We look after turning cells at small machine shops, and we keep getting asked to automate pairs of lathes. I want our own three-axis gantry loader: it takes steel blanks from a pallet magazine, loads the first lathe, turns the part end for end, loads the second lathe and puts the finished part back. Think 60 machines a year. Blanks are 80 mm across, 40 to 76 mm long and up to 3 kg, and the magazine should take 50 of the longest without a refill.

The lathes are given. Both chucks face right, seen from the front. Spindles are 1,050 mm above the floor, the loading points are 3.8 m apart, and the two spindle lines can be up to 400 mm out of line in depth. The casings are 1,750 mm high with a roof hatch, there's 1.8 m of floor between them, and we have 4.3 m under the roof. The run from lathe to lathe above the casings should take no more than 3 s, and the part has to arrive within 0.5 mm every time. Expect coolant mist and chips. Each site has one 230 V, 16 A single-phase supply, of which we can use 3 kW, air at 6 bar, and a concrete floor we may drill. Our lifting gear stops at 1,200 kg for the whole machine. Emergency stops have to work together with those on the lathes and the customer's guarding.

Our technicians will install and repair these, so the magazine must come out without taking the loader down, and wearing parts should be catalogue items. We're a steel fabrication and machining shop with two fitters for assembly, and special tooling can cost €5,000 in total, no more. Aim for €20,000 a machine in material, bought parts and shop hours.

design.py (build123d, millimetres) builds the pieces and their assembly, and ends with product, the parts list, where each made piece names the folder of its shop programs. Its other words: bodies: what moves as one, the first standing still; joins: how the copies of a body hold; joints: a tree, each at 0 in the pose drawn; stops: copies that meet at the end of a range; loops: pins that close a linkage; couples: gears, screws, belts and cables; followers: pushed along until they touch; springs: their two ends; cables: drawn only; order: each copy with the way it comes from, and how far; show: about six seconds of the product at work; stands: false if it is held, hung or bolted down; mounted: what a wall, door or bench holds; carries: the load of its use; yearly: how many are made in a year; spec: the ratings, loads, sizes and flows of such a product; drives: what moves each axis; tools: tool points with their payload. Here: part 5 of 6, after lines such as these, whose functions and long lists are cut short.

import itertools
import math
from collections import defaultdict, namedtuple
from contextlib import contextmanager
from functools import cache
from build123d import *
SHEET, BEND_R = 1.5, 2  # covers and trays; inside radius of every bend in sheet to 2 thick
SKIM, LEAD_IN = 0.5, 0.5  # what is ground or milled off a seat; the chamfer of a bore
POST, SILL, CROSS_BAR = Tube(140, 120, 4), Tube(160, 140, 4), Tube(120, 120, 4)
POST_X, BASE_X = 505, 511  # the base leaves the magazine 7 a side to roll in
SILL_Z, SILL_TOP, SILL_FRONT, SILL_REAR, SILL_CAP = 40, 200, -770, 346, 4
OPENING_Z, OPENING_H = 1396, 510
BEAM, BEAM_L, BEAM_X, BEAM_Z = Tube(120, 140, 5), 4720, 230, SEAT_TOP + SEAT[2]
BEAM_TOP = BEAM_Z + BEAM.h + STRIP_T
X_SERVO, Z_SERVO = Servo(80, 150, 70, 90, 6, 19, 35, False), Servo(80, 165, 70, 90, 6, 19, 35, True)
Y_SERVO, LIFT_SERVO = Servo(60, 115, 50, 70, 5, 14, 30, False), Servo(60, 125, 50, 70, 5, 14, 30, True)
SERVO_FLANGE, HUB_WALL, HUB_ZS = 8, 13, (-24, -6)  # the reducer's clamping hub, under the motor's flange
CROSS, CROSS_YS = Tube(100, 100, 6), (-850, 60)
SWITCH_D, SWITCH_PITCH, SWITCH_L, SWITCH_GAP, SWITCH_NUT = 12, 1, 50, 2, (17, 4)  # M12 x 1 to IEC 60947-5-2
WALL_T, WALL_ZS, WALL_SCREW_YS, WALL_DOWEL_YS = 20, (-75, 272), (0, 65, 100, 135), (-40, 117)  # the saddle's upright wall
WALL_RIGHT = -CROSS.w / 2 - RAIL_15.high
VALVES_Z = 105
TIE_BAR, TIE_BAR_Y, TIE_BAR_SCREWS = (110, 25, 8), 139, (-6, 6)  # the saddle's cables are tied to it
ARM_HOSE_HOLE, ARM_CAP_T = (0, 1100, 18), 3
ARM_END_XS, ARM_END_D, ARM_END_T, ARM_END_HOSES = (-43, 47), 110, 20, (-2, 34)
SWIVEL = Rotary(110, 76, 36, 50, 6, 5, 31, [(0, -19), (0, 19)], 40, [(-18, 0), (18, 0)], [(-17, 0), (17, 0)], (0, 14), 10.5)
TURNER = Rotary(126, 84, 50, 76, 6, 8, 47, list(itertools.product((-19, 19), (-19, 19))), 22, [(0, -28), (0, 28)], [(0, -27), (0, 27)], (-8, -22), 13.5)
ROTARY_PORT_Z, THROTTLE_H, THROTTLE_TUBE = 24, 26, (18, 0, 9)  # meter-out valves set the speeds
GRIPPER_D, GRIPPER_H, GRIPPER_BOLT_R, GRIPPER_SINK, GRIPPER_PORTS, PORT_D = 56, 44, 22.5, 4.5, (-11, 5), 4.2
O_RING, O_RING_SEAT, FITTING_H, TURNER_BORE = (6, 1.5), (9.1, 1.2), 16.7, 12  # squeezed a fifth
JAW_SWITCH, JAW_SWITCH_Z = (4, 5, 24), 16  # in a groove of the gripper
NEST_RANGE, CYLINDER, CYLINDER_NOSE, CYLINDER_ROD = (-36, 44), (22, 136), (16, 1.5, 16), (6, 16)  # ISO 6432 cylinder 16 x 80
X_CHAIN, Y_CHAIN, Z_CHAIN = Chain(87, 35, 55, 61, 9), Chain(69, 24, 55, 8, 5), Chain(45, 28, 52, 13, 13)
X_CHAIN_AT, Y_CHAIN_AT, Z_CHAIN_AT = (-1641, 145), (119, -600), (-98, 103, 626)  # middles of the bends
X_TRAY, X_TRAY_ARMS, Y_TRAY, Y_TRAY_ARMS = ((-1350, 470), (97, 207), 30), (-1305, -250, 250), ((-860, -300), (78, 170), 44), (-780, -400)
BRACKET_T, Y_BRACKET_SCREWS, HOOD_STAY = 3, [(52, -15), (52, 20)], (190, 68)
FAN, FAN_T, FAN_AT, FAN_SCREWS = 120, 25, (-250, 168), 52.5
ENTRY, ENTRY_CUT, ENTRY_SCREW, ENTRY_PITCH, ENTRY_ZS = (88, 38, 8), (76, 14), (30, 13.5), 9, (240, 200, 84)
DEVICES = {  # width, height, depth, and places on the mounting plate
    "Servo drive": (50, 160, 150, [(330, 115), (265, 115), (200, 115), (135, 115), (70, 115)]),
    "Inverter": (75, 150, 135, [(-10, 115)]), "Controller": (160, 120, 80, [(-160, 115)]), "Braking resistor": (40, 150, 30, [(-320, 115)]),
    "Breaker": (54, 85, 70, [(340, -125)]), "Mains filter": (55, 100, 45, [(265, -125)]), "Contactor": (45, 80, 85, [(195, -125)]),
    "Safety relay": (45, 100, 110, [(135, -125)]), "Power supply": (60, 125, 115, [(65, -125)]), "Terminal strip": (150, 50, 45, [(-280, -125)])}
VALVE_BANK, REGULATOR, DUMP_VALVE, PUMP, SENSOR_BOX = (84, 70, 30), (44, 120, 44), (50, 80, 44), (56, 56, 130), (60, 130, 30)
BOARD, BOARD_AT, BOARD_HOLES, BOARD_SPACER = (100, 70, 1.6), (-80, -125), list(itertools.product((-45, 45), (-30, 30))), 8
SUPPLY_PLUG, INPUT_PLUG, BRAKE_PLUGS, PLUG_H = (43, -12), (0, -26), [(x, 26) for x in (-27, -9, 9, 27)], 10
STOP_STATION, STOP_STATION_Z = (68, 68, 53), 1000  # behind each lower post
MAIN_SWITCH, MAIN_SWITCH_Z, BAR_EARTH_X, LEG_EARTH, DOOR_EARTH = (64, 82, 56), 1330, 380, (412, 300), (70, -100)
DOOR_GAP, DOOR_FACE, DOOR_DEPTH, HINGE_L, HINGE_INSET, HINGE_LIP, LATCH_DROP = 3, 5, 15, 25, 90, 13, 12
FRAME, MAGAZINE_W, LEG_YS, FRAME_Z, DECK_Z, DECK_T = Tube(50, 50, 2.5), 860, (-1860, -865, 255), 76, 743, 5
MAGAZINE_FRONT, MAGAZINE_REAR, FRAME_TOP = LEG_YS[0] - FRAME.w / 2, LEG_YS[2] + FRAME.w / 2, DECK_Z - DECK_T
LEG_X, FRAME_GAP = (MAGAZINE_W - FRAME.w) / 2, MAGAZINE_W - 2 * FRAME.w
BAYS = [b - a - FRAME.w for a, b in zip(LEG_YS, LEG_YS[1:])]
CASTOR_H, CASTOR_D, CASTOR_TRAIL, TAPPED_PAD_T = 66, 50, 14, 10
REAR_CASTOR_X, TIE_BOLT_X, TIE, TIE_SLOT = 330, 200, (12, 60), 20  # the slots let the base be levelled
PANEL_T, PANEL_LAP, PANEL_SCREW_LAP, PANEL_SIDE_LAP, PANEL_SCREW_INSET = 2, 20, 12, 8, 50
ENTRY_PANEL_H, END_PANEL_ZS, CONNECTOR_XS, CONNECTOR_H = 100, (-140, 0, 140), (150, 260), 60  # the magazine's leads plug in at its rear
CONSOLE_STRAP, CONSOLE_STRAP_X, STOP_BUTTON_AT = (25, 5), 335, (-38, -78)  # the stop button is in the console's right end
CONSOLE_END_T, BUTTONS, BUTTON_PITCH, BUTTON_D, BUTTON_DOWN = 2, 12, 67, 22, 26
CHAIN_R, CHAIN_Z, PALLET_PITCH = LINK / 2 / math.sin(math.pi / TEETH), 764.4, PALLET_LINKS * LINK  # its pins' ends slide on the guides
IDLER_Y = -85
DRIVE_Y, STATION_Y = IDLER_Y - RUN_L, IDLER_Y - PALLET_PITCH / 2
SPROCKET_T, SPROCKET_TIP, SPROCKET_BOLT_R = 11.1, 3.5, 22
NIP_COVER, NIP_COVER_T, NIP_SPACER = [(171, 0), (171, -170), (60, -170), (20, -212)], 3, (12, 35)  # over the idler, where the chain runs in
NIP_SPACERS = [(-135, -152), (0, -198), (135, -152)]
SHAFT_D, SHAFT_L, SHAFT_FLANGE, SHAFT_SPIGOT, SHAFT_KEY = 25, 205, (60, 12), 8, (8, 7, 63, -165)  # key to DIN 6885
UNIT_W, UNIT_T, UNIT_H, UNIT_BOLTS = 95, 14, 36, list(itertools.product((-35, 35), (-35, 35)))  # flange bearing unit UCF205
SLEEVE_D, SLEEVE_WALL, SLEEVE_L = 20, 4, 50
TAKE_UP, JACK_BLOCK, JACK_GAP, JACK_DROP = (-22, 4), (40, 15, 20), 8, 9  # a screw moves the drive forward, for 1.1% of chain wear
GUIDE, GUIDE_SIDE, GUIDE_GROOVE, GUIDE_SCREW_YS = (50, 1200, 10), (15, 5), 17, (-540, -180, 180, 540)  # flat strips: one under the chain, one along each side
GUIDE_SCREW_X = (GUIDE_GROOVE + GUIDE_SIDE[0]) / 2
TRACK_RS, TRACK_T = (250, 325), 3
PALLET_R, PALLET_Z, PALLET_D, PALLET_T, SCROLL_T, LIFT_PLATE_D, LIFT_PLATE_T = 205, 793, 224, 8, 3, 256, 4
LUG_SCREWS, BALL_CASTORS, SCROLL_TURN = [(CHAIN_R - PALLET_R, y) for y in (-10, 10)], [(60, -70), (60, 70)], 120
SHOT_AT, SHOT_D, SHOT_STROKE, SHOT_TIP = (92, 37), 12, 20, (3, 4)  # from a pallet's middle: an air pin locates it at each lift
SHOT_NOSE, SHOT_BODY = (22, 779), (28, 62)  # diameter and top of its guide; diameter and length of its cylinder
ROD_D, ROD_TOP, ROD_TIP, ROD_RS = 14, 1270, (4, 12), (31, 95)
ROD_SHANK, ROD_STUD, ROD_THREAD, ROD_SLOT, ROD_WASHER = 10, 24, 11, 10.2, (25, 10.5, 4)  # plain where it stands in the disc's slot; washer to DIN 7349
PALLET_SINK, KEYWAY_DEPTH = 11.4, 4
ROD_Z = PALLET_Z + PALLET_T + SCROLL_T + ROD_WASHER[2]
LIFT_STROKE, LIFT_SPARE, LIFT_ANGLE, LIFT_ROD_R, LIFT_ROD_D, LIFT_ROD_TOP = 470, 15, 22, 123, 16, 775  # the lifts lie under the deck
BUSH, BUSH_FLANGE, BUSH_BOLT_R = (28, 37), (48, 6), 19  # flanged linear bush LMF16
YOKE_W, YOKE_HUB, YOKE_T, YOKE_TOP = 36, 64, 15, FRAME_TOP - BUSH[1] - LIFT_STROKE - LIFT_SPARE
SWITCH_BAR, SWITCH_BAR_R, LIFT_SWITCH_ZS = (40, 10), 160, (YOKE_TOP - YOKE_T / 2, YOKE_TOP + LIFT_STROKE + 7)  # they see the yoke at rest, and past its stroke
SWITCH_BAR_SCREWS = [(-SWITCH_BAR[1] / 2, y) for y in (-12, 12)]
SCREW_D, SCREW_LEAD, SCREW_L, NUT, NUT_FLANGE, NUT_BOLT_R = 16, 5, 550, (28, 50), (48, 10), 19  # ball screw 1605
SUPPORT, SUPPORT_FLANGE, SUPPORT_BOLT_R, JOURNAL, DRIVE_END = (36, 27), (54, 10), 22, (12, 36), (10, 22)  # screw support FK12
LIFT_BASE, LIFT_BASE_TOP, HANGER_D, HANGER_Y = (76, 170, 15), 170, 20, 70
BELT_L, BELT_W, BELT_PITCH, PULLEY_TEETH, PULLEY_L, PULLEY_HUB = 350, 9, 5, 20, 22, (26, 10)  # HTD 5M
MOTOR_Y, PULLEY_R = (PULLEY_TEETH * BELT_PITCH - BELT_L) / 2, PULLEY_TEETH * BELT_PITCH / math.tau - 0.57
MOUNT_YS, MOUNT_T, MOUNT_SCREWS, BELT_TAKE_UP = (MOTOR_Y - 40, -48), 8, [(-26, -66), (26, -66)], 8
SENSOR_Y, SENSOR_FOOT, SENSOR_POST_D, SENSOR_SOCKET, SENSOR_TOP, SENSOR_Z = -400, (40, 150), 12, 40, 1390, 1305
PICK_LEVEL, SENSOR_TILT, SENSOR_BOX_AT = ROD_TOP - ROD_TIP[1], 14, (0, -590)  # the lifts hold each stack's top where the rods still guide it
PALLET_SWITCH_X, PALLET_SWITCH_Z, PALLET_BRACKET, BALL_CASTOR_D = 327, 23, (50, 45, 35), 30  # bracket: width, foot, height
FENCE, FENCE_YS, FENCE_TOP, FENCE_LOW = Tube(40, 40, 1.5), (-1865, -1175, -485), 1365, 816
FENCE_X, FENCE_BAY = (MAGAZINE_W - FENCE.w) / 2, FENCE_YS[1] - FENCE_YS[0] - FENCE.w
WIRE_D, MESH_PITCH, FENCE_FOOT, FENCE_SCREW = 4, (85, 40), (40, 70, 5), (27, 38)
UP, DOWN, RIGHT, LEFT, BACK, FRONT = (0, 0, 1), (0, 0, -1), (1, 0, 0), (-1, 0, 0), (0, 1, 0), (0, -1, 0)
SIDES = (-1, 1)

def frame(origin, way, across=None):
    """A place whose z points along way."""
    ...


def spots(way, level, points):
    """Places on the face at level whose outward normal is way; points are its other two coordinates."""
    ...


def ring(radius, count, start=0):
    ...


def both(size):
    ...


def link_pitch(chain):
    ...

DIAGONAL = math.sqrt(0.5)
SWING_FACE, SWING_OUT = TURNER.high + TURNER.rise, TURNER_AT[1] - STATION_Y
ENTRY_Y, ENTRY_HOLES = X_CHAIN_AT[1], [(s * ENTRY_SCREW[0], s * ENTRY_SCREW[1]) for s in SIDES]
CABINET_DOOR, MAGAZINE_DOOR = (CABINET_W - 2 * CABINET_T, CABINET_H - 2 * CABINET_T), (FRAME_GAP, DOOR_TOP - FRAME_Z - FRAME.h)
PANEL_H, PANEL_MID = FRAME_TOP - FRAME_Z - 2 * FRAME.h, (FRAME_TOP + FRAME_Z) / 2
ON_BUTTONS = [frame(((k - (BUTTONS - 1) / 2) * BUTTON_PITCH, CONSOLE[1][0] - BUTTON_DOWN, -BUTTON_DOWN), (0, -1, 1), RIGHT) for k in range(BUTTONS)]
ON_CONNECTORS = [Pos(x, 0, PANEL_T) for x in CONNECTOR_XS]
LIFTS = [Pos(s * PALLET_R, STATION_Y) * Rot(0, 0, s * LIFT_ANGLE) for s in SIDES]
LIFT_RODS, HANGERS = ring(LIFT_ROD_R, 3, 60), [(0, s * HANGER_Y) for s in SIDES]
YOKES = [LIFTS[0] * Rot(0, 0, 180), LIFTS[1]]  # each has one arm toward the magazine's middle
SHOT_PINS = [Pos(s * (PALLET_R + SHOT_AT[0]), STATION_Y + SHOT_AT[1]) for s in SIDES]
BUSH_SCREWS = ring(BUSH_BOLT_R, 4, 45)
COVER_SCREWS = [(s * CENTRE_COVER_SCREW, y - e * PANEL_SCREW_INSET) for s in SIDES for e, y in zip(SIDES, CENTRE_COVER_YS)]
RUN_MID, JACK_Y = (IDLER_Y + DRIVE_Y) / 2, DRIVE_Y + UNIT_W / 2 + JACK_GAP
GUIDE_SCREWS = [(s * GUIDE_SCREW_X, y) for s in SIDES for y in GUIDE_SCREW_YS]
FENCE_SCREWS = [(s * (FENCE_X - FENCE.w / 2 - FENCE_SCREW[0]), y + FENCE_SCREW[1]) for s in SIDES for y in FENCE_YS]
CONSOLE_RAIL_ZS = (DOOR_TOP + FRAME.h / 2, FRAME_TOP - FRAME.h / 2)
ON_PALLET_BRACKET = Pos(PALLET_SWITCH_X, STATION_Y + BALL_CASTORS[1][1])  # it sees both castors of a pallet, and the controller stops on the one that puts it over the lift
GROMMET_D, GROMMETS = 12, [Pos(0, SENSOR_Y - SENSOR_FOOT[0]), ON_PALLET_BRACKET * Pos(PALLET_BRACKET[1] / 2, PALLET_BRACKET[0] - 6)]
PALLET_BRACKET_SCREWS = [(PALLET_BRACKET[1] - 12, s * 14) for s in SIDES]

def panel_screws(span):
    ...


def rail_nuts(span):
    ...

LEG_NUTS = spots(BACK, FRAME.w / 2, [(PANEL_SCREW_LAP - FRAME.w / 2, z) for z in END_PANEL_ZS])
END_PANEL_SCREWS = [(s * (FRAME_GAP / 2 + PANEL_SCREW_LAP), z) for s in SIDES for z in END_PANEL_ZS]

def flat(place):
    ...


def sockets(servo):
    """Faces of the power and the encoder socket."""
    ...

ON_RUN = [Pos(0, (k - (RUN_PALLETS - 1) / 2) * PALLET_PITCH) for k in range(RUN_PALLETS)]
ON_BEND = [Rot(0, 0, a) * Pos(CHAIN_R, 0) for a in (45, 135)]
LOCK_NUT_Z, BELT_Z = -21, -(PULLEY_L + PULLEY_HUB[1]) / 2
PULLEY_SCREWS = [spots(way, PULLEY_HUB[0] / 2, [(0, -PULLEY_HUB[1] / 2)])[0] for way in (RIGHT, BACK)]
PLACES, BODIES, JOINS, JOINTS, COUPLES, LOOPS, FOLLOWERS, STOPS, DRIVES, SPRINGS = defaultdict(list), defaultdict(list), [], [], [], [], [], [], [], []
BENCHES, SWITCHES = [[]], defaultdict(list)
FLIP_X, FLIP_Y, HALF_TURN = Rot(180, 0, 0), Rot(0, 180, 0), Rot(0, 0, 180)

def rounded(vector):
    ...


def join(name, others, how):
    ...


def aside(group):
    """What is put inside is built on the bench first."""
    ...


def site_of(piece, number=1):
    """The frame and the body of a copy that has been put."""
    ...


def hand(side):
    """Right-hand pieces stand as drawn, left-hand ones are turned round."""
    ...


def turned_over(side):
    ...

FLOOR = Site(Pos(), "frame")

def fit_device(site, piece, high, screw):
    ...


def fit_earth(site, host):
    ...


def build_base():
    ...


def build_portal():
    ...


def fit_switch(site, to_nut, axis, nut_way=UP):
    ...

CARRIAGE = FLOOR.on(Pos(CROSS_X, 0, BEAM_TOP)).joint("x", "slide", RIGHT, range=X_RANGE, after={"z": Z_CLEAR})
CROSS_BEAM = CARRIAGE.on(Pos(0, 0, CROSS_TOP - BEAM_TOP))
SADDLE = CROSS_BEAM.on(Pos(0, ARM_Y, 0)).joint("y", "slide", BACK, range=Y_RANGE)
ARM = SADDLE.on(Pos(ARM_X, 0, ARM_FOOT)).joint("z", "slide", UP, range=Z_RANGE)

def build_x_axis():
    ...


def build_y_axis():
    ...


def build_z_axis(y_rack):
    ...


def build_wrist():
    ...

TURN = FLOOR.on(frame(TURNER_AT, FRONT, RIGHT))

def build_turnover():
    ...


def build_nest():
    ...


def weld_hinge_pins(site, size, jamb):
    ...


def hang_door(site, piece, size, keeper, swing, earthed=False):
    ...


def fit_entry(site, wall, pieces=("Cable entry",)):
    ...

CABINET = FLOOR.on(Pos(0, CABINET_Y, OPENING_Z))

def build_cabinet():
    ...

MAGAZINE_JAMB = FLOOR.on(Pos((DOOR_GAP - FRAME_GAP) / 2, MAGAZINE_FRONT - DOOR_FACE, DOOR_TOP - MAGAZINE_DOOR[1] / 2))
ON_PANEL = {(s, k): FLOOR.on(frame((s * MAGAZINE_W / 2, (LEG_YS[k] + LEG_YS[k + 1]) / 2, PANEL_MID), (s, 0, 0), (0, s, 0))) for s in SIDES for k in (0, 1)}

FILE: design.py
MAGAZINE_ENTRY = FLOOR.on(frame((0, MAGAZINE_REAR - 2 * FRAME.wall - PANEL_T, FRAME_TOP - FRAME.h - ENTRY_PANEL_H / 2), BACK, RIGHT))
ON_CONSOLE = FLOOR.on(Pos(0, MAGAZINE_FRONT, DECK_Z))


def weld_magazine():
    f, low, high = FLOOR, FRAME_Z + FRAME.h / 2, FRAME_TOP - FRAME.h / 2
    deck = f.put("Deck", Pos(0, 0, DECK_Z))
    legs = {s: [f.put(piece, Pos(s * LEG_X, y, PANEL_MID) * turned_over(s), DOWN, weld=[deck]) for piece, y in zip(("Leg", "Leg", "Rear leg"), LEG_YS)] for s in SIDES}
    for s, (k, piece) in itertools.product(SIDES, enumerate(("Front rail", "Rear rail"))):
        for z, flip, seams in ((high, FLIP_Y, [deck]), (low, Pos(), [])):
            f.put(piece, Pos(s * LEG_X, (LEG_YS[k] + LEG_YS[k + 1]) / 2, z) * Rot(0, 0, s * 90) * flip, (s, 0, 0), 60, weld=legs[s][k:k + 2] + seams)
    rails = [("Console rail", 0, z) for z in CONSOLE_RAIL_ZS[::-1]] + [("Cross rail", k, z) for k, z in ((0, low), (1, high), (1, low), (2, high))] + [("Tie rail", 2, low)]
    rails = [f.put(piece, Pos(0, LEG_YS[k], z), BACK if k else FRONT, 60, weld=[legs[s][k] for s in SIDES]) for piece, k, z in rails]
    castors = [(s * LEG_X, LEG_YS[k], legs[s][k]) for s in SIDES for k in (0, 1)] + [(s * REAR_CASTOR_X, LEG_YS[2], rails[-1]) for s in SIDES]
    for x, y, above in castors:
        f.put("Tapped pad", Pos(x, y, CASTOR_H), DOWN, weld=[above])
    f.put_all("Tapped pad", [frame((s * TIE_BOLT_X, MAGAZINE_REAR, low), BACK, RIGHT) for s in SIDES], BACK, weld=rails[-1:])
    for s, y in zip(SIDES, (DRIVE_Y, IDLER_Y)):
        f.put("Track bend", Pos(0, y, DECK_Z) * hand(s), weld=[deck])
        f.put("Track strip", Pos(0, RUN_MID, DECK_Z + TRACK_T / 2) * turned_over(s), weld=[deck])
    MAGAZINE_ENTRY.put("Entry panel", weld=[legs[s][2] for s in SIDES])
    f.put("Jack block", Pos(0, JACK_Y, FRAME_TOP), DOWN, weld=[deck])
    weld_hinge_pins(MAGAZINE_JAMB, MAGAZINE_DOOR, legs[-1][0])
    keeper = MAGAZINE_JAMB.put("Latch keeper", Pos(MAGAZINE_DOOR[0] - DOOR_GAP / 2, DOOR_FACE + DOOR_DEPTH), FRONT, weld=[legs[1][0]])
    fit_earth(f.on(frame((LEG_EARTH[0], MAGAZINE_REAR, LEG_EARTH[1]), BACK, DOWN)), legs[1][2])
    for piece, places in (("Front rail", rail_nuts(BAYS[0])), ("Rear rail", rail_nuts(BAYS[1])), ("Rear leg", LEG_NUTS)):
        for number in range(1, len(PLACES[piece]) + 1):
            site_of(piece, number).rivet_nuts(4, places, f"{piece}-{number}")
    for x, y, _ in castors:
        f.fit([f.add("Castor", Pos(x, y, CASTOR_H)), f.add("Castor wheel", frame((x, y + CASTOR_TRAIL, CASTOR_D / 2), RIGHT))], DOWN, 30)
    return keeper

def fit_lift(site, yoke_site, name):
    lift = yoke_site.on(Pos(0, 0, YOKE_TOP)).joint(name, "slide", range=[0, LIFT_STROKE])
    base, screw = site.on(Pos(0, 0, LIFT_BASE_TOP)), site.on(Pos(0, 0, LIFT_BASE_TOP)).joint(name + " screw", "hinge")
    for x, y in LIFT_RODS:
        yoke_site.put("Linear bush", Pos(x, y, FRAME_TOP), DOWN)
        yoke_site.screws("M4x10", spots(DOWN, FRAME_TOP - BUSH_FLANGE[1], [(x + u, y + v) for u, v in BUSH_SCREWS]))
    seat, pulley_z = base.on(Pos(0, MOTOR_Y, -LIFT_BASE[2]) * HALF_TURN), SUPPORT_FLANGE[1] - JOURNAL[1]
    rotor = seat.joint(name + " rotor", "hinge")
    with aside(name) as group:
        with aside(name + " yoke") as yoke:
            spindle, nut = screw.add("Ball screw", Pos(0, 0, SUPPORT_FLANGE[1])), lift.add("Ball nut", Pos(0, 0, -YOKE_T))
            site.fit([spindle, nut], UP, 0)
            lift.put("Yoke", travel=SCREW_L)
            lift.screws("M5x20", spots(DOWN, -YOKE_T - NUT_FLANGE[1], ring(NUT_BOLT_R, 4, 45)))
            rods = lift.put_all("Lift rod", spots(UP, 0, LIFT_RODS))
            lift.screws("M8x30", spots(DOWN, -YOKE_T, LIFT_RODS))
        base.put("Lift base")
        base.fit([base.add("Screw support"), screw.add("Support rings")], UP, 30)
        base.screws("M4x20", spots(UP, SUPPORT_FLANGE[1], ring(SUPPORT_BOLT_R, 4)))
        base.fit(yoke, UP, 60)
        screw.screws("M3x4", spots(RIGHT, JOURNAL[0] / 2 + 4, [(0, LOCK_NUT_Z)]), "Set screw")
        base.put_all("Hanger", spots(UP, 0, HANGERS))
        base.screws("M8x30", spots(DOWN, -LIFT_BASE[2], HANGERS))
        base.put("Motor mount", Pos(0, 0, -LIFT_BASE[2]), DOWN)
        base.screws("M6x20", spots(DOWN, -LIFT_BASE[2] - MOUNT_T, MOUNT_SCREWS))
        motor = [seat.add("Lift servo"), rotor.add("Lift rotor")]
        seat.fit(motor, UP, 40)
        seat.screws("M5x16", spots(UP, SERVO_FLANGE, ring(LIFT_SERVO.circle / 2, 4, 45)))
        pulleys = []
        for shaft, piece, bore in ((rotor.on(Pos(0, 0, pulley_z + LIFT_BASE[2])), "Motor pulley", LIFT_SERVO.shaft), (screw.on(Pos(0, 0, pulley_z)), "Screw pulley", DRIVE_END[0])):
            pulleys.append(shaft.put(piece, way=DOWN, travel=30))
            for place in PULLEY_SCREWS:
                shaft.screws(f"M4x{(PULLEY_HUB[0] - bore) // 2}", [place], "Set screw")
        belt = base.add("Lift belt", Pos(0, 0, pulley_z))
        BENCHES[-1].append({"put": [belt], "in_place": "wound"})
    site.fit(group, DOWN, 720)
    site.screws("M8x20", spots(UP, DECK_Z, HANGERS))
    bar, nose = yoke_site.on(Pos(-SWITCH_BAR_R, 0)), SWITCH_BAR_R - LIFT_ROD_R - YOKE_W / 2 - SWITCH_GAP
    with aside(name + " switches") as switches:
        bar.put("Switch bar")
        for z in LIFT_SWITCH_ZS:
            fit_switch(bar.on(frame((nose, 0, z), LEFT)), nose + SWITCH_BAR[1], name)
    bar.fit(switches, DOWN, 720)
    bar.screws("M5x16", spots(UP, DECK_Z, SWITCH_BAR_SCREWS))
    COUPLES.append({"follows": screw.body, "drive": name, "ratio": -360 / SCREW_LEAD, "between": [spindle, nut], "unit": True})
    COUPLES.append({"follows": rotor.body, "drive": screw.body, "between": pulleys, "belt": belt})
    DRIVES.append({"joint": name, "by": motor, "rated": 700, "peak": 2100, "speed": 50, "brake": True})
    return rods[0]


def fit_shot_pin(site, name):
    parts = [site.add("Shot cylinder"), site.joint(name, "slide", range=[0, SHOT_STROKE]).add("Shot pin")]
    site.fit(parts, DOWN, 50)
    site.screws("M4x10", spots(DOWN, -BUSH_FLANGE[1], BUSH_SCREWS))
    DRIVES.append({"joint": name, "by": parts, "rated": 188, "peak": 188, "speed": 100})


def fit_sprocket(site, wheel, driven):
    """site is on the shaft's axis, at the floor; wheel is the same on the turning body."""
    lower, seat, rings = FRAME_TOP - UNIT_T - SLEEVE_L, CHAIN_Z - SPROCKET_T / 2, []
    site.screws("M10x100", spots(UP, DECK_Z, UNIT_BOLTS), "Bolt")  # a spanner reaches them under the sprocket
    for z in (FRAME_TOP,) if driven else (FRAME_TOP, lower):
        rings.append(z)
        site.fit([site.add("Bearing unit", Pos(0, 0, z)), wheel.add("Bearing ring", Pos(0, 0, z))], DOWN, 110)
        if z == FRAME_TOP:
            site.put_all("Bearing sleeve", spots(UP, lower, UNIT_BOLTS), DOWN, 90)
    wheel.put("Sprocket shaft", Pos(0, 0, seat), travel=SHAFT_L + 10)
    for z in rings:
        wheel.screws("M6x6", spots(LEFT, -SHAFT_D / 2 - 5.99, [(0, z + 5 - UNIT_H)]), "Set screw", travel=80)
    if driven:
        jack = site.on(frame((0, UNIT_W / 2, FRAME_TOP - JACK_DROP), BACK, RIGHT))
        jack.nuts("M8", [Pos(0, 0, JACK_GAP + JACK_BLOCK[1])])
        jack.screws("M8x60", [Pos(0, 0, 60)], "Bolt")
        wheel.put("Shaft key", Pos(SHAFT_D / 2 - KEYWAY_DEPTH, 0, seat + SHAFT_KEY[3]), RIGHT, 15)
        motor = [site.add("Gearmotor", Pos(0, 0, lower)), wheel.add("Worm wheel", Pos(0, 0, lower))]
        site.fit(motor, DOWN, 130)
        DRIVES.append({"joint": wheel.body, "by": motor, "rated": 100, "peak": 160, "speed": 60, "brake": True})
    for x, y in UNIT_BOLTS:
        site.steer([site.add("Nut M10", frame((x, y, lower - UNIT_T), DOWN))], (0, 0, -17.3), (x, y, 0))
    sprocket = wheel.put("Sprocket", Pos(0, 0, seat))
    wheel.screws("M6x20", spots(UP, seat + SPROCKET_T, ring(SPROCKET_BOLT_R, 6)))
    return sprocket


def fit_pallet(site, lift_rod=None, name=None):
    """site is under the pallet's middle; every pallet has three rods and a lift plate."""
    rods = ring(ROD_RS[1], 3)  # they stand wide open; with their nuts eased, the disc closes them on work of 176 to 48 across
    with aside(f"pallet {len(PLACES['Pallet']) + 1}") as group:
        site.put("Pallet")
        site.put_all("Ball castor", spots(UP, 0, BALL_CASTORS), DOWN, 15)
        site.screws("M8x12", spots(UP, PALLET_T + SCROLL_T, [(0, 0)]), "Set screw")  # the disc's pivot
        site.put("Scroll disc", Pos(0, 0, PALLET_T), travel=20)
        washers = site.put_all("Rod washer", spots(UP, PALLET_T + SCROLL_T, rods), travel=10)
        site.put_all("Pallet rod", spots(UP, ROD_Z - PALLET_Z, rods), travel=30)
        site.screws("M10", spots(DOWN, 0, rods), "Washer")
        site.screws("M10", spots(DOWN, -ROD_SHANK / 5, rods), "Thin nut")
    site.fit(group, UP, 560)
    site.screws("M5x16", spots(UP, PALLET_T, LUG_SCREWS), "Flat screw")
    carrier = site.on(Pos(0, 0, ROD_Z - PALLET_Z))
    if lift_rod:
        carrier = carrier.joint(name, "slide", range=[0, ROD_TOP - ROD_Z], comes_out=True)
    plate = carrier.put("Lift plate", travel=ROD_TOP - ROD_Z + 5)
    if lift_rod:
        FOLLOWERS.append({"joint": name, "between": [plate, lift_rod], "toward": -1})
    else:
        join(plate, washers, "rests")  # it slides on its rods like those over the lifts


def build_loop():
    f, rods, mm_per_degree = FLOOR, {}, PALLET_PITCH / 90
    wheels = [f.on(Pos(0, DRIVE_Y)).joint("index", "hinge", range=[-45, 45]), f.on(Pos(0, IDLER_Y)).joint("idler", "hinge")]
    for s, place, yoke, pin, side in zip(SIDES, LIFTS, YOKES, SHOT_PINS, ("left", "right")):
        fit_shot_pin(f.on(pin * Pos(0, 0, FRAME_TOP)), side + " pin")
        rods[s] = fit_lift(f.on(place), f.on(yoke), side + " lift")
        f.put("Chain guide", Pos(s * CHAIN_R, RUN_MID, DECK_Z))
        f.put_all("Guide side", [Pos(s * CHAIN_R + e * GUIDE_SCREW_X, RUN_MID, DECK_Z + GUIDE[2]) for e in SIDES])
        f.screws("M5x20", spots(UP, DECK_Z + GUIDE[2] + GUIDE_SIDE[1], [(s * CHAIN_R + x, RUN_MID + y) for x, y in GUIDE_SCREWS]))
    sprockets = [fit_sprocket(wheel.on(body="frame"), wheel, wheel is wheels[0]) for wheel in wheels]
    runs = [f.on(Pos(s * CHAIN_R, RUN_MID, CHAIN_Z) * hand(s)).joint(name, "slide", BACK, range=list(both(PALLET_PITCH))) for s, name in zip(SIDES, ("left run", "right run"))]
    bends = [wheel.on(Pos(0, 0, CHAIN_Z) * hand(s)) for s, wheel in zip(SIDES, wheels)]
    lengths = [run.add("Chain run") for run in runs] + [bend.add("Chain bend") for bend in bends]
    BENCHES[-1].append({"put": lengths, "in_place": "wound"})
    for run, length, bend, sprocket in zip(runs, lengths, lengths[2:], sprockets):
        join(bend, [sprocket], "linked")  # its rollers only lie in the tooth gaps, held there by the chain's pull
        COUPLES.append({"follows": run.body, "drive": "index", "ratio": mm_per_degree, "between": [length, sprockets[0]]})
    COUPLES.append({"follows": "idler", "drive": runs[1].body, "ratio": 1 / mm_per_degree, "between": [sprockets[1], lengths[1]]})
    idler = f.on(Pos(0, IDLER_Y, DECK_Z))
    idler.put_all("Nip spacer", spots(UP, 0, NIP_SPACERS))
    idler.put("Nip cover", Pos(0, 0, NIP_SPACER[1]))
    idler.screws("M5x45", spots(UP, NIP_SPACER[1] + NIP_COVER_T, NIP_SPACERS))
    on_lug = Pos(PALLET_R - CHAIN_R, 0, PALLET_Z - CHAIN_Z)
    for s, run, bend, name in zip(SIDES, runs, bends, ("left stack", "right stack")):
        for k, lug in enumerate(ON_RUN[::-s]):
            fit_pallet(run.on(lug * on_lug), rods[s] if k == 0 else None, name)
        for lug in ON_BEND:
            fit_pallet(bend.on(lug * on_lug))

    bracket = f.on(Pos(0, 0, DECK_Z) * ON_PALLET_BRACKET)
    nose = PALLET_R + BALL_CASTORS[1][0] + BALL_CASTOR_D / 2 + SWITCH_GAP - PALLET_SWITCH_X
    with aside("pallet switch") as switch:
        bracket.put("Switch bracket")
        fit_switch(bracket.on(frame((nose, 0, PALLET_SWITCH_Z), RIGHT)), -SWITCH_NUT[1] - nose, "pallet", DOWN)
    bracket.fit(switch, RIGHT, 120)
    bracket.screws("M5x8", spots(UP, BRACKET_T, PALLET_BRACKET_SCREWS))
    f.put("Centre cover", Pos(0, 0, DECK_Z))
    f.screws("M5x8", spots(UP, DECK_Z + SHEET, COVER_SCREWS), "Button screw")
    fit_device(f.on(Pos(*SENSOR_BOX_AT, FRAME_TOP) * FLIP_Y), "Sensor box", SENSOR_BOX[1], "M4x8")
    f.put_all("Grommet", [Pos(0, 0, DECK_Z) * place for place in GROMMETS], travel=20)
    mast = f.on(Pos(0, SENSOR_Y, DECK_Z))
    mast.put("Sensor foot")
    mast.screws("M10x20", spots(DOWN, -DECK_T, [(0, 0)]))
    mast.put("Sensor post", Pos(0, 0, SENSOR_FOOT[1] - SENSOR_SOCKET))
    mast.screws("M6x16", spots(FRONT, -SENSOR_POST_D / 2 - 16, [(0, SENSOR_FOOT[1] - SENSOR_SOCKET / 2)]), "Set screw")
    mast.put("Stack sensor", Pos(0, 0, SENSOR_Z - DECK_Z), travel=100)
    mast.screws("M5x10", spots(FRONT, -SENSOR_POST_D / 2 - 10, [(0, SENSOR_Z - DECK_Z + 10)]), "Set screw")


def build_fence():
    f, top, low, mid = FLOOR, FENCE_TOP - FENCE.h / 2, FENCE_LOW + FENCE.h / 2, (FENCE_TOP + FENCE_LOW) / 2
    with aside("fence") as fence:
        bar = f.put("Fence bar", Pos(0, FENCE_YS[1], top))
        sides = [f.put("Fence side", Pos(s * FENCE_X, FENCE_YS[1], top) * Rot(0, 0, s * 90), (s, 0, 0), weld=[bar]) for s in SIDES]
        ends = [f.put("Fence end", Pos(0, y, top) * hand(-e), (0, e, 0), weld=sides) for e, y in zip(SIDES, FENCE_YS[::2])]
        corners = []
        for s, side in zip(SIDES, sides):
            out, across = (s, 0, 0), Rot(0, 0, s * 90)
            posts = f.put_all("Fence post", [Pos(s * FENCE_X, y, (FENCE_TOP - FENCE.h + DECK_Z) / 2) * Rot(0, 90, 0) for y in FENCE_YS], DOWN, weld=[side])
            corners.append(posts[0])
            for y, post in zip(FENCE_YS, posts):
                f.put("Fence foot", Pos(s * (FENCE_X - FENCE.w / 2), y, DECK_Z + FENCE_FOOT[2] / 2) * turned_over(s), DOWN, weld=[post])
            for k in (0, 1):
                y = (FENCE_YS[k] + FENCE_YS[k + 1]) / 2
                rail = f.put("Fence rail", Pos(s * FENCE_X, y, low) * across, out, weld=posts[k:k + 2])
                f.put("Fence mullion", Pos(s * FENCE_X, y, mid) * Rot(0, 90, 0), out, weld=[rail, side])
                f.put_all("Side mesh", [Pos(s * FENCE_X, y + e * (FENCE_BAY + FENCE.w) / 4, mid) * across for e in SIDES], out, weld=[rail, side])
        rail = f.put("Fence bar", Pos(0, FENCE_YS[0], low), FRONT, weld=corners)
        f.put("Front mesh", Pos(0, FENCE_YS[0], mid), FRONT, weld=[rail, ends[0]])
    f.fit(fence, UP, 700)
    f.screws("M5x10", spots(UP, DECK_Z + FENCE_FOOT[2], FENCE_SCREWS))


def build_console():
    c, straps = ON_CONSOLE, [(s * CONSOLE_STRAP_X, 0) for s in SIDES]
    with aside("console") as console:
        desk = c.put("Console")
        c.put_all("Console strap", spots(UP, 0, straps), BACK, weld=[desk])
        for s, piece in zip(SIDES, ("Console end", "Stop panel")):
            c.put(piece, frame((s * (MAGAZINE_W - CONSOLE_END_T) / 2, 0, 0), RIGHT, BACK), (s, 0, 0), weld=[desk])
        button = c.on(frame((MAGAZINE_W / 2, *STOP_BUTTON_AT), RIGHT, BACK))
        button.put("Stop button", travel=40)
        button.put("Button nut", Pos(0, 0, -CONSOLE_END_T) * FLIP_X, DOWN, 40)
        c.put_all("Push button", ON_BUTTONS, (0, -DIAGONAL, DIAGONAL), 30)
        c.put_all("Button nut", [place * Pos(0, 0, -SHEET) * FLIP_X for place in ON_BUTTONS], (0, DIAGONAL, -DIAGONAL), 25)
    c.fit(console, FRONT, 50)
    FLOOR.screws("M5x8", spots(BACK, MAGAZINE_FRONT + FRAME.wall, [(x, z) for x, _ in straps for z in CONSOLE_RAIL_ZS]), travel=70)


def build_magazine():
    with aside("magazine") as magazine:
        keeper = weld_magazine()
        hang_door(MAGAZINE_JAMB, "Magazine door", MAGAZINE_DOOR, keeper, 190)
        build_console()
        build_loop()
        build_fence()
        for (_, k), site in ON_PANEL.items():
            site.put(("Front panel", "Rear panel")[k])
            site.screws("M4x12", spots(UP, PANEL_T, [(x, e * (PANEL_H / 2 + PANEL_SCREW_LAP)) for x in panel_screws(BAYS[k]) for e in SIDES]), "Button screw")
        rear = FLOOR.on(frame((0, MAGAZINE_REAR, PANEL_MID), BACK, LEFT))
        rear.put("End panel")
        rear.screws("M4x12", spots(UP, PANEL_T, END_PANEL_SCREWS), "Button screw")
        for place in ON_CONNECTORS:
            fit_entry(MAGAZINE_ENTRY.on(place), "Entry panel-1", ("Panel socket", "Cable plug"))
    FLOOR.fit(magazine, FRONT, 1220)
    slots = spots(BACK, MAGAZINE_REAR + TAPPED_PAD_T + TIE[0], [(s * TIE_BOLT_X, FRAME_Z + FRAME.h / 2) for s in SIDES])
    FLOOR.screws("M10", slots, "Washer")
    FLOOR.screws("M10x25", [place * Pos(0, 0, 2) for place in slots])


MOUNTED = build_base()
build_portal()
build_cabinet()
build_x_axis()
build_z_axis(build_y_axis())
GRIPPERS = [*build_wrist(), build_turnover()]
build_nest()
build_magazine()


# ---------------------------------------------------------------- cables and hoses

CABLES = []
POWER, SIGNAL, EARTH, HOSE = "#3a3a3a rubber", "#5a5c60 rubber", "#7fae3a rubber", "#8fa3b8 plastic"


def cable(d, finish, *corners):
    """Straight from corner to corner, with bends of 3.5 diameters."""
    through = []

    def through_point(body, at, way):
        if not through or (at - Vector(through[-1][1])).length > 0.5:
            through.append([body, rounded(at), rounded(way)])

    ways = [(b[1] - a[1]).normalized() for a, b in zip(corners, corners[1:])]
    through_point(*corners[0][:2], ways[0])
    for (body, at, radius), before, after in zip(corners[1:], ways, ways[1:]):
        lead = (radius or 3.5 * d) * math.tan(math.radians(before.get_angle(after) / 2))
        through_point(body, at - before * lead, before)
        through_point(body, at + after * lead, after)
    through_point(*corners[-1][:2], ways[-1])
    CABLES.append({"d": d, "finish": finish, "through": through})


def terminal(piece, number=1, side=-1, x=0, out=20):
    """Where a lead leaves a device of the cabinet, at its top or bottom."""
    return site_of(piece, number).at(x, side * DEVICES[piece][1] / 2, out)


def at_level(corner, level):
    """Straight over or under a corner, so high above the cabinet's foot."""
    return FLOOR.at(corner[1].X, corner[1].Y, OPENING_Z + level)


def tail(switch, lead):
    """Where a proximity switch's cable leaves it, and its first corner."""
    return [switch.at(0, 0, SWITCH_L + 4 + v) for v in (0, lead)]


def onto_throttle(number, lead):
    reach, _, rise = THROTTLE_TUBE
    return [site_of("Throttle", number).at(reach + v, 0, rise) for v in (lead, 0)]


def onto_jaw_switch(switch):
    return [switch.at(0, GRIPPER_D / 2 + v, JAW_SWITCH_Z) for v in (18, 0)]


def socket(piece, servo, k, lead=40, number=1):
    """The last corner before a servo's socket, and the socket."""
    site, (x, y, z) = site_of(piece, number), sockets(servo)[k]
    return [site.at(x, y + lead, z), site.at(x, y, z)]


def lane(k):
    return ENTRY_Y + (k - 3.5) * ENTRY_PITCH


def leave_cabinet(start, entry, y, x_out):
    """From a terminal to a cable entry's level, back to its lane, and out through the right-hand wall."""
    z = OPENING_Z + ENTRY_ZS[entry]
    return [start, at_level(start, ENTRY_ZS[entry]), FLOOR.at(start[1].X, y, z), FLOOR.at(x_out, y, z)]


def leave_under(start, y, x_out):
    """From the lower row of devices, under the other cables, to the lowest entry on either side."""
    low, z, side = OPENING_Z + 40, OPENING_Z + ENTRY_ZS[2], math.copysign(1, x_out)
    return [start, at_level(start, 40), FLOOR.at(start[1].X, y, low), FLOOR.at(side * 345, y, low), FLOOR.at(side * 395, y, z), FLOOR.at(x_out, y, z)]


def to_floor(corner, d):
    """Down under the cabinet door's swing, and away behind the machine."""
    x, y, _ = corner[1]
    return [FLOOR.at(x, y, 1250), FLOOR.at(x, 420, 300), FLOOR.at(x, 420, d / 2), FLOOR.at(x, 600, d / 2)]


def through_chain(piece, chain, moving, across):
    """From a chain's fixed end round its bend to its moving end."""
    site, pitch = site_of(piece), link_pitch(chain)
    return [site.at(chain.fixed * pitch + 10, across, 1 - chain.r), site.at(-chain.r, across, 1 - chain.r, chain.r - 1), site.at(-chain.r, across, chain.r, chain.r - 1),
            site.on(body=moving.body).at(chain.moving * pitch, across, chain.r)]


def to_carriage(k):
    """Up behind the right-hand post, through the X chain, and out beside the carriage."""
    across = (k - 4) * 8.3
    y, z = X_CHAIN_AT[1] + across, BEAM_Z + SHEET + X_CHAIN.h / 2
    return [FLOOR.at(RISER_X, y, z + 1), *through_chain("X chain", X_CHAIN, CARRIAGE, across), CARRIAGE.at(170 + 9 * k, y, z + 2 * X_CHAIN.r - BEAM_TOP)]


def to_saddle(k):
    """On from there through the Y chain, and out behind the saddle."""
    across, bottom = (k - 5.5) * 9, SKIM - CROSS.h + SHEET + Y_CHAIN.h / 2
    x, y = 170 + 9 * k, X_CHAIN_AT[1] + (k - 4) * 8.3
    return [*to_carriage(k), CROSS_BEAM.at(x, y, bottom + 1), CROSS_BEAM.at(x, 0, bottom + 1), CROSS_BEAM.at(Y_CHAIN_AT[0] + across, Y_TRAY[0][1] + 60, bottom + 1),
            *through_chain("Y chain", Y_CHAIN, SADDLE, -across), SADDLE.at(Y_CHAIN_AT[0] + across, SADDLE_LOOP_Y, bottom + 2 * Y_CHAIN.r)]


RISER_X, DROP_X, SADDLE_LOOP_Y, MAINS_D = 530, 500, 195, 8  # every 230 V cable ahead of a drive is 3 x 1.5 mm2

def wire_gantry():
    drive = lambda number, k: terminal("Servo drive", number, x=-12 + 24 * k, out=60 - 30 * k)
    up = lambda start, k: leave_cabinet(start, 0, lane(k), RISER_X)
    valves, pump, dump, over_bar = site_of("Valve bank"), site_of("Grease pump"), site_of("Dump valve"), WALL_ZS[1] + TIE_BAR[2] + 4
    for k, (d, finish) in enumerate(((7, POWER), (6, SIGNAL))):
        y, z = X_CHAIN_AT[1] + (k - 4) * 8.3, socket("X servo", X_SERVO, k)[0][1].Z - BEAM_TOP
        cable(d, finish, *up(drive(1, k), k), *to_carriage(k), CARRIAGE.at(170 + 9 * k, y, z), *socket("X servo", X_SERVO, k))
        x, u, lead = Y_CHAIN_AT[0] + (k - 0.5) * 9, 4 - 8 * k, 40 - 15 * k
        cable(d, finish, *up(drive(2, k), 2 + k), *to_saddle(5 + k), SADDLE.at(x, SADDLE_LOOP_Y, 210 + 12 * k), SADDLE.at(u, SADDLE_LOOP_Y, over_bar), SADDLE.at(u, 59 + lead, over_bar),
              *socket("Y servo", Y_SERVO, k, lead))
        cable(d, finish, *up(drive(3, k), 4 + k), *to_saddle(7 + k), *socket("Z servo", Z_SERVO, k, SADDLE_LOOP_Y - 156))
    cable(6, SIGNAL, *up(terminal("Controller", x=-20), 6), *to_carriage(2), CARRIAGE.at(188, 128.4, 125), CARRIAGE.at(120, 195, 125), pump.at(52, 67, 32), pump.at(52, 10, 32),
          pump.at(PUMP[0] / 2, 10, 32))
    supply = [dump.at(-10, DUMP_VALVE[1] / 2, 24), dump.at(-10, DUMP_VALVE[1] / 2 + 40, 24), FLOOR.at(RISER_X + 20, 98, 1640), FLOOR.at(RISER_X + 20, 98, 1950)]
    for k, d, finish, start, x in ((3, 8, HOSE, supply, 30), (4, 7, SIGNAL, up(terminal("Controller", x=20), 7), 18)):
        cable(d, finish, *start, *to_saddle(k), SADDLE.at(Y_CHAIN_AT[0] + (k - 5.5) * 9, SADDLE_LOOP_Y, 185), SADDLE.at(WALL_RIGHT + 21, SADDLE_LOOP_Y, 185),
              valves.at(x, 80, 21), valves.at(x, VALVE_BANK[1] / 2, 21))
    drip = site_of("Push in fitting")
    cable(4, HOSE, pump.at(4, -PUMP[1] / 2, 34), pump.at(4, -52, 34), pump.at(4, -52, 66), drip.at(0, 0, 66), drip.at(0, 0, FITTING_H))
    (x_left, x_right), (y_front, y_rear), (z_upper, z_lower) = (SWITCHES[axis] for axis in "xyz")
    cable(4, SIGNAL, *tail(x_left, 25), pump.at(-55, -52, 50), pump.at(-55, 0, 30), pump.at(-PUMP[0] / 2, 0, 30))
    cable(4, SIGNAL, *tail(x_right, 25), CARRIAGE.at(90, 66, 100), pump.at(50, -62, 40), pump.at(50, -15, 30), pump.at(PUMP[0] / 2, -15, 30))
    onto_valves = lambda x, y, lead: [valves.at(x, y, VALVE_BANK[2] + v) for v in (lead, 0)]
    cable(4, SIGNAL, *tail(y_front, 55), *onto_valves(-37, 25, 30))
    cable(4, SIGNAL, *tail(y_rear, 14), SADDLE.at(50, 40, 94), *onto_valves(-37, -25, 98))
    cable(4, SIGNAL, *tail(z_upper, 18), SADDLE.at(WALL_RIGHT + 41, 30, 195), valves.at(8, 65, 12), valves.at(8, VALVE_BANK[1] / 2, 12))
    cable(4, SIGNAL, *tail(z_lower, 17), *onto_valves(36, -21, 14))

    swivel, (hole_x, hole_z, _) = site_of("Swivel"), ARM_HOSE_HOLE
    ends = [[swivel.at(-44 + 6 * k, SWIVEL.wide / 2 + v, z) for v, z in ((22, -12), (22, 26), (0, 26))] for k in range(5)] + [onto_throttle(number, 16) for number in (1, 2)]
    for k, ((u, v), end) in enumerate(zip([(0, 0), *ring(4.4, 6)], ends)):  # the lead of the wrist's switches, and two hoses each for both grippers and the swivel
        across, x, rise = (k - 3) * 4.5, -38 + 6 * k, 91 - 2.5 * k
        y = Z_CHAIN_AT[1] + across
        cable(4, HOSE if k else SIGNAL, valves.at(x, VALVE_BANK[1] / 2, 17), valves.at(x, rise, 17), SADDLE.at(Z_CHAIN_AT[0] + Z_CHAIN.r - 1, y, VALVES_Z + rise),
              *through_chain("Z chain", Z_CHAIN, ARM, -across)[1:], ARM.at(hole_x + u, y, hole_z + v), ARM.at(hole_x + u, ARM_END_HOSES[1] + v - 14, hole_z + v),
              ARM.at(ARM_END_HOSES[0] + u, ARM_END_HOSES[1] + v, 100), ARM.at(ARM_END_HOSES[0] + u, ARM_END_HOSES[1] + v, -ARM_END_T - 8), *end)
    table, rim = swivel.on(body="swivel"), SWIVEL.high + SWIVEL.rise / 2
    for number, s in enumerate(SIDES, 1):  # from the slip ring in the table to each gripper's switch
        switch = site_of("Jaw switch", number)
        cable(4, SIGNAL, table.at(s * SWIVEL.table / 2, 0, rim), table.at(s * (SWIVEL.table / 2 + 29), 0, rim, 12), *onto_jaw_switch(switch))


def from_post_valves(k):
    """Out of the bank's right-hand side, to where the line turns down."""
    valves, y = site_of("Valve bank", 2), 30 - 6 * k
    return [valves.at(-VALVE_BANK[0] / 2, y, 14), valves.at(7 * k - 159, y, 14)]


def wire_post():
    valves, dump, regulator, turner, cylinder = (site_of(*copy) for copy in (("Valve bank", 2), ("Dump valve",), ("Air regulator",), ("Turner",), ("Nest cylinder",)))
    low, foot, top, table = -VALVE_BANK[1] / 2, -REGULATOR[1] / 2, DUMP_VALVE[1] / 2, turner.on(body="turnover")
    cable(8, HOSE, FLOOR.at(POST_X + 110, 600, 4), FLOOR.at(POST_X + 110, 420, 4), FLOOR.at(POST_X + 110, 420, 300), FLOOR.at(POST_X + 50, 125, 1050), FLOOR.at(POST_X + 50, 125, 1190),
          regulator.at(0, foot - 35, 24), regulator.at(0, foot, 24))
    cable(8, HOSE, regulator.at(0, -foot, 24), dump.at(0, -top, 24))
    cable(6, HOSE, dump.at(8, top, 14), valves.at(8, low, 14))
    cable(4, SIGNAL, dump.at(18, top, 14), valves.at(18, low, 14))  # the pressure switch
    cable(6, SIGNAL, *leave_cabinet(terminal("Controller", x=50, out=60), 2, lane(1), 470), FLOOR.at(470, lane(1), 1560), valves.at(35, low - 40, 14), valves.at(35, low, 14))
    ends = [[table.at(50, -90, SWING_OUT + y), fitting.at(0, 0, FITTING_H + 18), fitting.at(0, 0, FITTING_H)]
            for y, fitting in zip(GRIPPER_PORTS, (site_of("Push in fitting", number) for number in (2, 3)))] + [onto_jaw_switch(site_of("Jaw switch", 3))]
    for k, ((u, v), out, end) in enumerate(zip(ring(2.4, 3), (*GRIPPER_PORTS, -30), ends)):  # the gripper's hoses and lead twist in the hollow table
        cable(4, SIGNAL if k == 2 else HOSE, *from_post_valves(k), turner.at(u, v, -184), table.at(u, v, SWING_OUT + out), *end)
    for k in (3, 4):
        cable(4, HOSE, *from_post_valves(k), *onto_throttle(k, 66))
    cable(4, SIGNAL, *from_post_valves(5), turner.at(-34, 65, -40), turner.at(-34, 65, 25), turner.at(-34, TURNER.wide / 2, 25))  # its reed switches
    reeds = [cylinder.at(CYLINDER[0] / 2 + 15, 78, -CYLINDER[1] / 2), *[cylinder.at(CYLINDER[0] / 2 + v, 0, -CYLINDER[1] / 2) for v in (15, 0)]]
    for k, finish, end in ((6, HOSE, onto_throttle(6, 60)), (7, SIGNAL, reeds), (8, HOSE, onto_throttle(5, 60))):
        start = from_post_valves(k)
        (x, y, _), z = start[1][1], end[0][1].Z
        cable(4, finish, *start, FLOOR.at(x, y, z), FLOOR.at(x, -110, z), *end)


def wire_magazine():
    def plugged(d, finish, start, plug, pin, *ways):
        """To one of the two plugs at the magazine's rear, and on from its socket."""
        site, u, (x, y, _) = site_of("Panel socket", plug), 9 * (pin - 2), start[-1][1]
        cable(d, finish, *start, FLOOR.at(x, max(y, lane(0)), 1250), FLOOR.at(DROP_X + 100, max(y, lane(0)) + 70, 860), site.at(u, -160, 155), site.at(u, 0, 155), site.at(u, 0, CONNECTOR_H))
        for way in ways:
            cable(d, finish, site.at(u, 0, -ENTRY[2]), site.at(u, 0, -70 - 12 * (4 - pin)), *way)

    down, z = lambda start, k: leave_cabinet(start, 1, lane(k), DROP_X), 597
    for number, (k, (d, finish)) in itertools.product((1, 2), enumerate(((7, POWER), (6, SIGNAL)))):
        slot, low = 2 * number + k - 2, FRAME_Z + FRAME.h + d / 2  # they lie on the lower rails
        x, end = LEG_X - 15 + 9 * slot, socket("Lift servo", LIFT_SERVO, k, 50, number)
        across = [FLOOR.at(x, LEG_YS[1] + 90, low), FLOOR.at(LEG_X - 90, LEG_YS[1] + 9 * k, low), FLOOR.at(90 - LEG_X, LEG_YS[1] + 9 * k, low), FLOOR.at(-x, LEG_YS[1] + 90, low)] * (number == 1)
        plugged(d, finish, down(terminal("Servo drive", 3 + number, x=-12 + 24 * k, out=60 - 30 * k), 4 + slot), 1 + k, 2 + number,
                [FLOOR.at(x, 150, 400), FLOOR.at(x, 150, low), *across, FLOOR.at(SIDES[number - 1] * x, STATION_Y - 290, low), *end])
    motor, button, box = site_of("Gearmotor"), site_of("Stop button"), site_of("Sensor box")
    plugged(7, POWER, down(terminal("Inverter", out=60), 3), 1, 2, [FLOOR.at(342, 0, z), FLOOR.at(342, DRIVE_Y + 160, z), motor.at(168, 160, z - motor.point()[2])])
    pins = [site_of("Shot cylinder", number) for number in (1, 2)]
    for k, level in enumerate((-16, -54)):  # both pins work together
        plugged(4, HOSE, from_post_valves(9 + k), 1, k, *[[pin.at(0, SHOT_BODY[0] / 2 + v, level) for v in (160, 0)] for pin in pins])
    gap, backs, rise_y = sum(CONSOLE_RAIL_ZS) / 2, [ON_CONSOLE.on(place) for place in ON_BUTTONS], DRIVE_Y - 240
    plugged(6, SIGNAL, down(terminal("Safety relay", side=1, x=-14, out=60), 0), 2, 0,
            [FLOOR.at(354, 0, z), FLOOR.at(354, rise_y, z), FLOOR.at(354, rise_y, gap), FLOOR.at(354, LEG_YS[0] - 30, gap), button.at(0, 0, -76), button.at(0, 0, -34)])
    plugged(7, SIGNAL, down(terminal("Controller", x=-50, out=40), 1), 2, 1,
            [FLOOR.at(364, 0, z), FLOOR.at(364, rise_y, z), FLOOR.at(364, rise_y, gap), FLOOR.at(backs[-1].point()[0], MAGAZINE_FRONT + 70, gap), backs[-1].at(0, 0, -46), backs[-1].at(0, 0, -22)])
    for first, second in zip(backs, backs[1:]):
        cable(4, SIGNAL, first.at(4, 0, -22), first.at(4, 0, -36), second.at(-4, 0, -36), second.at(-4, 0, -22))

    into_side = lambda s, y: [box.at(-s * (SENSOR_BOX[0] / 2 + v), y, 14) for v in (60, 0)]
    into_end = lambda x: [box.at(-x, SENSOR_BOX[1] / 2 + v, 14) for v in (45, 0)]
    plugged(6, SIGNAL, down(terminal("Controller", x=-62, out=40), 2), 2, 2, [FLOOR.at(374, 0, z), FLOOR.at(374, SENSOR_BOX_AT[1], z), *into_side(1, 0)])
    y = SENSOR_Y - SENSOR_FOOT[0]
    cable(4, SIGNAL, FLOOR.at(0, SENSOR_Y - 11, SENSOR_Z), FLOOR.at(0, SENSOR_Y - 11, DECK_Z + SENSOR_FOOT[1] + 60), FLOOR.at(0, y, DECK_Z + SENSOR_FOOT[1]),
          box.at(0, y - SENSOR_BOX_AT[1], 14), into_end(0)[1])
    (switch,), (x, y) = SWITCHES["pallet"], flat(GROMMETS[1])
    start = tail(switch, x - switch.point(0, 0, SWITCH_L + 4)[0])
    cable(4, SIGNAL, *start, FLOOR.at(x, y, switch.point()[2]), FLOOR.at(x, y, 660), FLOOR.at(x, SENSOR_BOX_AT[1] + 20, 660), *into_side(1, 20))
    for s, pin, name in zip(SIDES, pins, ("left lift", "right lift")):
        lower, upper = SWITCHES[name]
        cable(4, SIGNAL, *tail(lower, 16), FLOOR.at(s * 20, SENSOR_Y, 640), *into_end(s * 20))
        cable(4, SIGNAL, *tail(upper, 16), *into_end(s * 10))
        cable(4, SIGNAL, *[pin.at(s * (SHOT_BODY[0] / 2 + v), 0, -38) for v in (0, 24)], FLOOR.at(s * 335, SENSOR_BOX_AT[1] + 40, FRAME_TOP - 38), *into_side(s, 40))  # its reed switches


def wire_cabinet():
    def link(d, finish, a, b, level):
        cable(d, finish, a, at_level(a, level), at_level(b, level), b)

    z, switch, x = OPENING_Z + ENTRY_ZS[2], site_of("Main switch"), -POST_X - 55
    strip, relay = lambda x, out=30: terminal("Terminal strip", x=x, out=out), lambda x, out, side=-1: terminal("Safety relay", side=side, x=x, out=out)
    cable(MAINS_D, POWER, FLOOR.at(x, 600, 4), FLOOR.at(x, 420, 4), FLOOR.at(x, 420, SILL_TOP + 5), FLOOR.at(x, 66, SILL_TOP + 5), FLOOR.at(x, 66, 1040), FLOOR.at(x, 125, 1100), FLOOR.at(x, 125, 1190),
          switch.at(0, -MAIN_SWITCH[1] / 2 - 35, 24), switch.at(0, -MAIN_SWITCH[1] / 2, 24))
    cable(MAINS_D, POWER, switch.at(0, MAIN_SWITCH[1] / 2, 24), FLOOR.at(-POST_X, POST.h / 2 + 24, z), FLOOR.at(-POST_X, lane(7), z), FLOOR.at(-340, lane(7), z), FLOOR.at(-340, 100, z - 30),
          at_level(strip(60), 54), strip(60))  # live, neutral and the supply's earth
    link(MAINS_D, POWER, strip(-70), terminal("Breaker", out=30), 18)
    link(MAINS_D, POWER, terminal("Breaker", side=1), terminal("Mains filter", side=1), 205)
    link(MAINS_D, POWER, terminal("Mains filter", x=10), terminal("Contactor"), 45)
    link(MAINS_D, POWER, terminal("Mains filter", x=-10, out=30), terminal("Power supply", x=-15, out=30), 32)
    feeds = [("Servo drive", n) for n in range(1, 6)] + [("Inverter", 1)]
    start, end = terminal("Contactor", side=1, out=14), terminal("Servo drive", side=1, x=-14, out=60)
    cable(MAINS_D, POWER, start, at_level(start, 259), FLOOR.at(385, 1, OPENING_Z + 259), FLOOR.at(385, 1, OPENING_Z + 480), at_level(end, 480), end)
    for a, b in zip(feeds, feeds[1:]):
        link(MAINS_D, POWER, terminal(*a, side=1, x=14, out=14), terminal(*b, side=1, x=-14, out=60), 480)
        link(4, SIGNAL, terminal(*a, side=1, x=14, out=85), terminal(*b, side=1, x=-14, out=85), 470)  # field bus
        link(5, SIGNAL, terminal(*a, side=1, x=14, out=115), terminal(*b, side=1, x=-14, out=115), 470)  # both channels of safe torque off
    link(4, SIGNAL, terminal("Inverter", side=1, x=14, out=85), terminal("Controller", side=1, x=-14, out=60), 470)
    start, end = terminal("Servo drive", 3, side=1, out=135), terminal("Braking resistor", side=1, out=14)
    cable(6, POWER, start, at_level(start, 470), FLOOR.at(end[1].X, start[1].Y, OPENING_Z + 470), at_level(end, 470), end)
    link(6, POWER, terminal("Power supply", x=15, out=14), strip(-55, 14), 32)
    cable(6, POWER, terminal("Terminal strip", side=1, x=-50, out=14), terminal("Controller", x=70, out=14))

    link(5, POWER, terminal("Power supply", x=-15, out=80), relay(14, 80), 39)
    link(5, SIGNAL, relay(14, 16, side=1), terminal("Controller", x=-72, out=16), 254)  # the stop, at once
    cable(5, SIGNAL, relay(0, 80, side=1), terminal("Servo drive", 4, out=80))  # safe torque off, delayed
    link(5, SIGNAL, relay(-14, 60), terminal("Contactor", out=60), 50)  # its coil and its mirror contact
    dump = site_of("Dump valve")
    cable(5, SIGNAL, *leave_under(relay(-9, 88), lane(0), 455), dump.at(50, 0, 16), dump.at(DUMP_VALVE[0] / 2, 0, 16))
    for number, (s, x, k) in enumerate(((-1, 9, 5), (1, -3, 4)), 1):
        station = site_of("Stop station", number)
        cable(5, SIGNAL, *leave_under(relay(x, 100), lane(k), s * 480), FLOOR.at(s * 480, lane(k), 1130), *[station.at(0, STOP_STATION[1] / 2 + v, 30) for v in (50, 0)])
    for start, d in ((leave_under(relay(3, 100), lane(7), 490), 6),  # from the lathes' stop buttons and the cell's guard
                     *[(leave_cabinet(terminal("Controller", x=32 + 8 * k, out=72), 2, lane(5 + k), 470 + 10 * k), 6) for k in range(2)]):  # to the two lathes
        cable(d, SIGNAL, *start, *to_floor(start[-1], d))

    board, fan = site_of("Interface board"), site_of("Fan")
    braked = [("Inverter", 1), ("Servo drive", 5), ("Servo drive", 4), ("Servo drive", 3)]  # each brake's pair joins its motor's cable at the drive
    ends = [(relay(0, 100, side=1), 222), (terminal("Controller", out=70), 280), *[(terminal(*drive, out=100), 260) for drive in braked]]
    for (x, y), (end, level), rise in zip((SUPPLY_PLUG, INPUT_PLUG, *BRAKE_PLUGS), ends, (100, 60, 76, 82, 88, 94)):
        cable(4, SIGNAL, board.at(x, y, BOARD[2] + PLUG_H), board.at(x, y, rise), at_level(board.at(x, y, rise), level), at_level(end, level), end)
    for x in (20, 26):
        cable(2, SIGNAL, strip(x, 14), at_level(strip(x, 14), 70), fan.at(-10 - x, -FAN / 2 - 30, 12), fan.at(-10 - x, -FAN / 2, 12))

    onto = lambda lug: [lug.at(-50, 0, 2.5), lug.at(-19, 0, 2.5)]
    portal, plate, cabinet, door, magazine = (site_of("Earth lug", number) for number in range(1, 6))
    cable(4, EARTH, strip(-45, 14), at_level(strip(-45, 14), 50), *onto(plate))
    cable(4, EARTH, strip(-35), at_level(strip(-35), 65), cabinet.at(-55, -40, 12), *onto(cabinet))
    cable(4, EARTH, *leave_cabinet(strip(-25), 2, lane(2), 460), FLOOR.at(460, lane(2), portal.point()[2]), *onto(portal))
    cable(4, EARTH, *leave_cabinet(strip(-15), 2, lane(3), 465), FLOOR.at(465, lane(3), 1250), FLOOR.at(465, MAGAZINE_REAR + 18, 1000), FLOOR.at(465, MAGAZINE_REAR + 18, 450), *onto(magazine))
    cable(4, EARTH, *leave_cabinet(strip(-5), 2, lane(4), 240), FLOOR.at(240, lane(4), z + 90), FLOOR.at(320, lane(4), z + 90), door.at(-50, 0, 32), *onto(door))  # its loop pays out as the door opens


wire_gantry()
wire_post()
wire_magazine()
wire_cabinet()


# ---------------------------------------------------------------- the parts list

STEEL, THIN_STEEL, ALUMINIUM, FREE_CUTTING = "mild steel S235", "steel DC01", "aluminium 6061-T6", "free-cutting steel 11SMnPb30"
BASE_GREY, PORTAL_GREY, BEAM_GREY, GREEN, CABINET_GREY = "#a9a7a4 paint", "#7d7f7a paint", "#b3aca8 paint", "#76a02f paint", "#9d9aa6 paint"
DARK_GREY, PANEL_GREY, FENCE_GREY, BLACKENED, ZINC, ANODISED = "#5e5c58 paint", "#b5aeab paint", "#c2c1c3 paint", "blackened steel", "zinc steel", "aluminium"
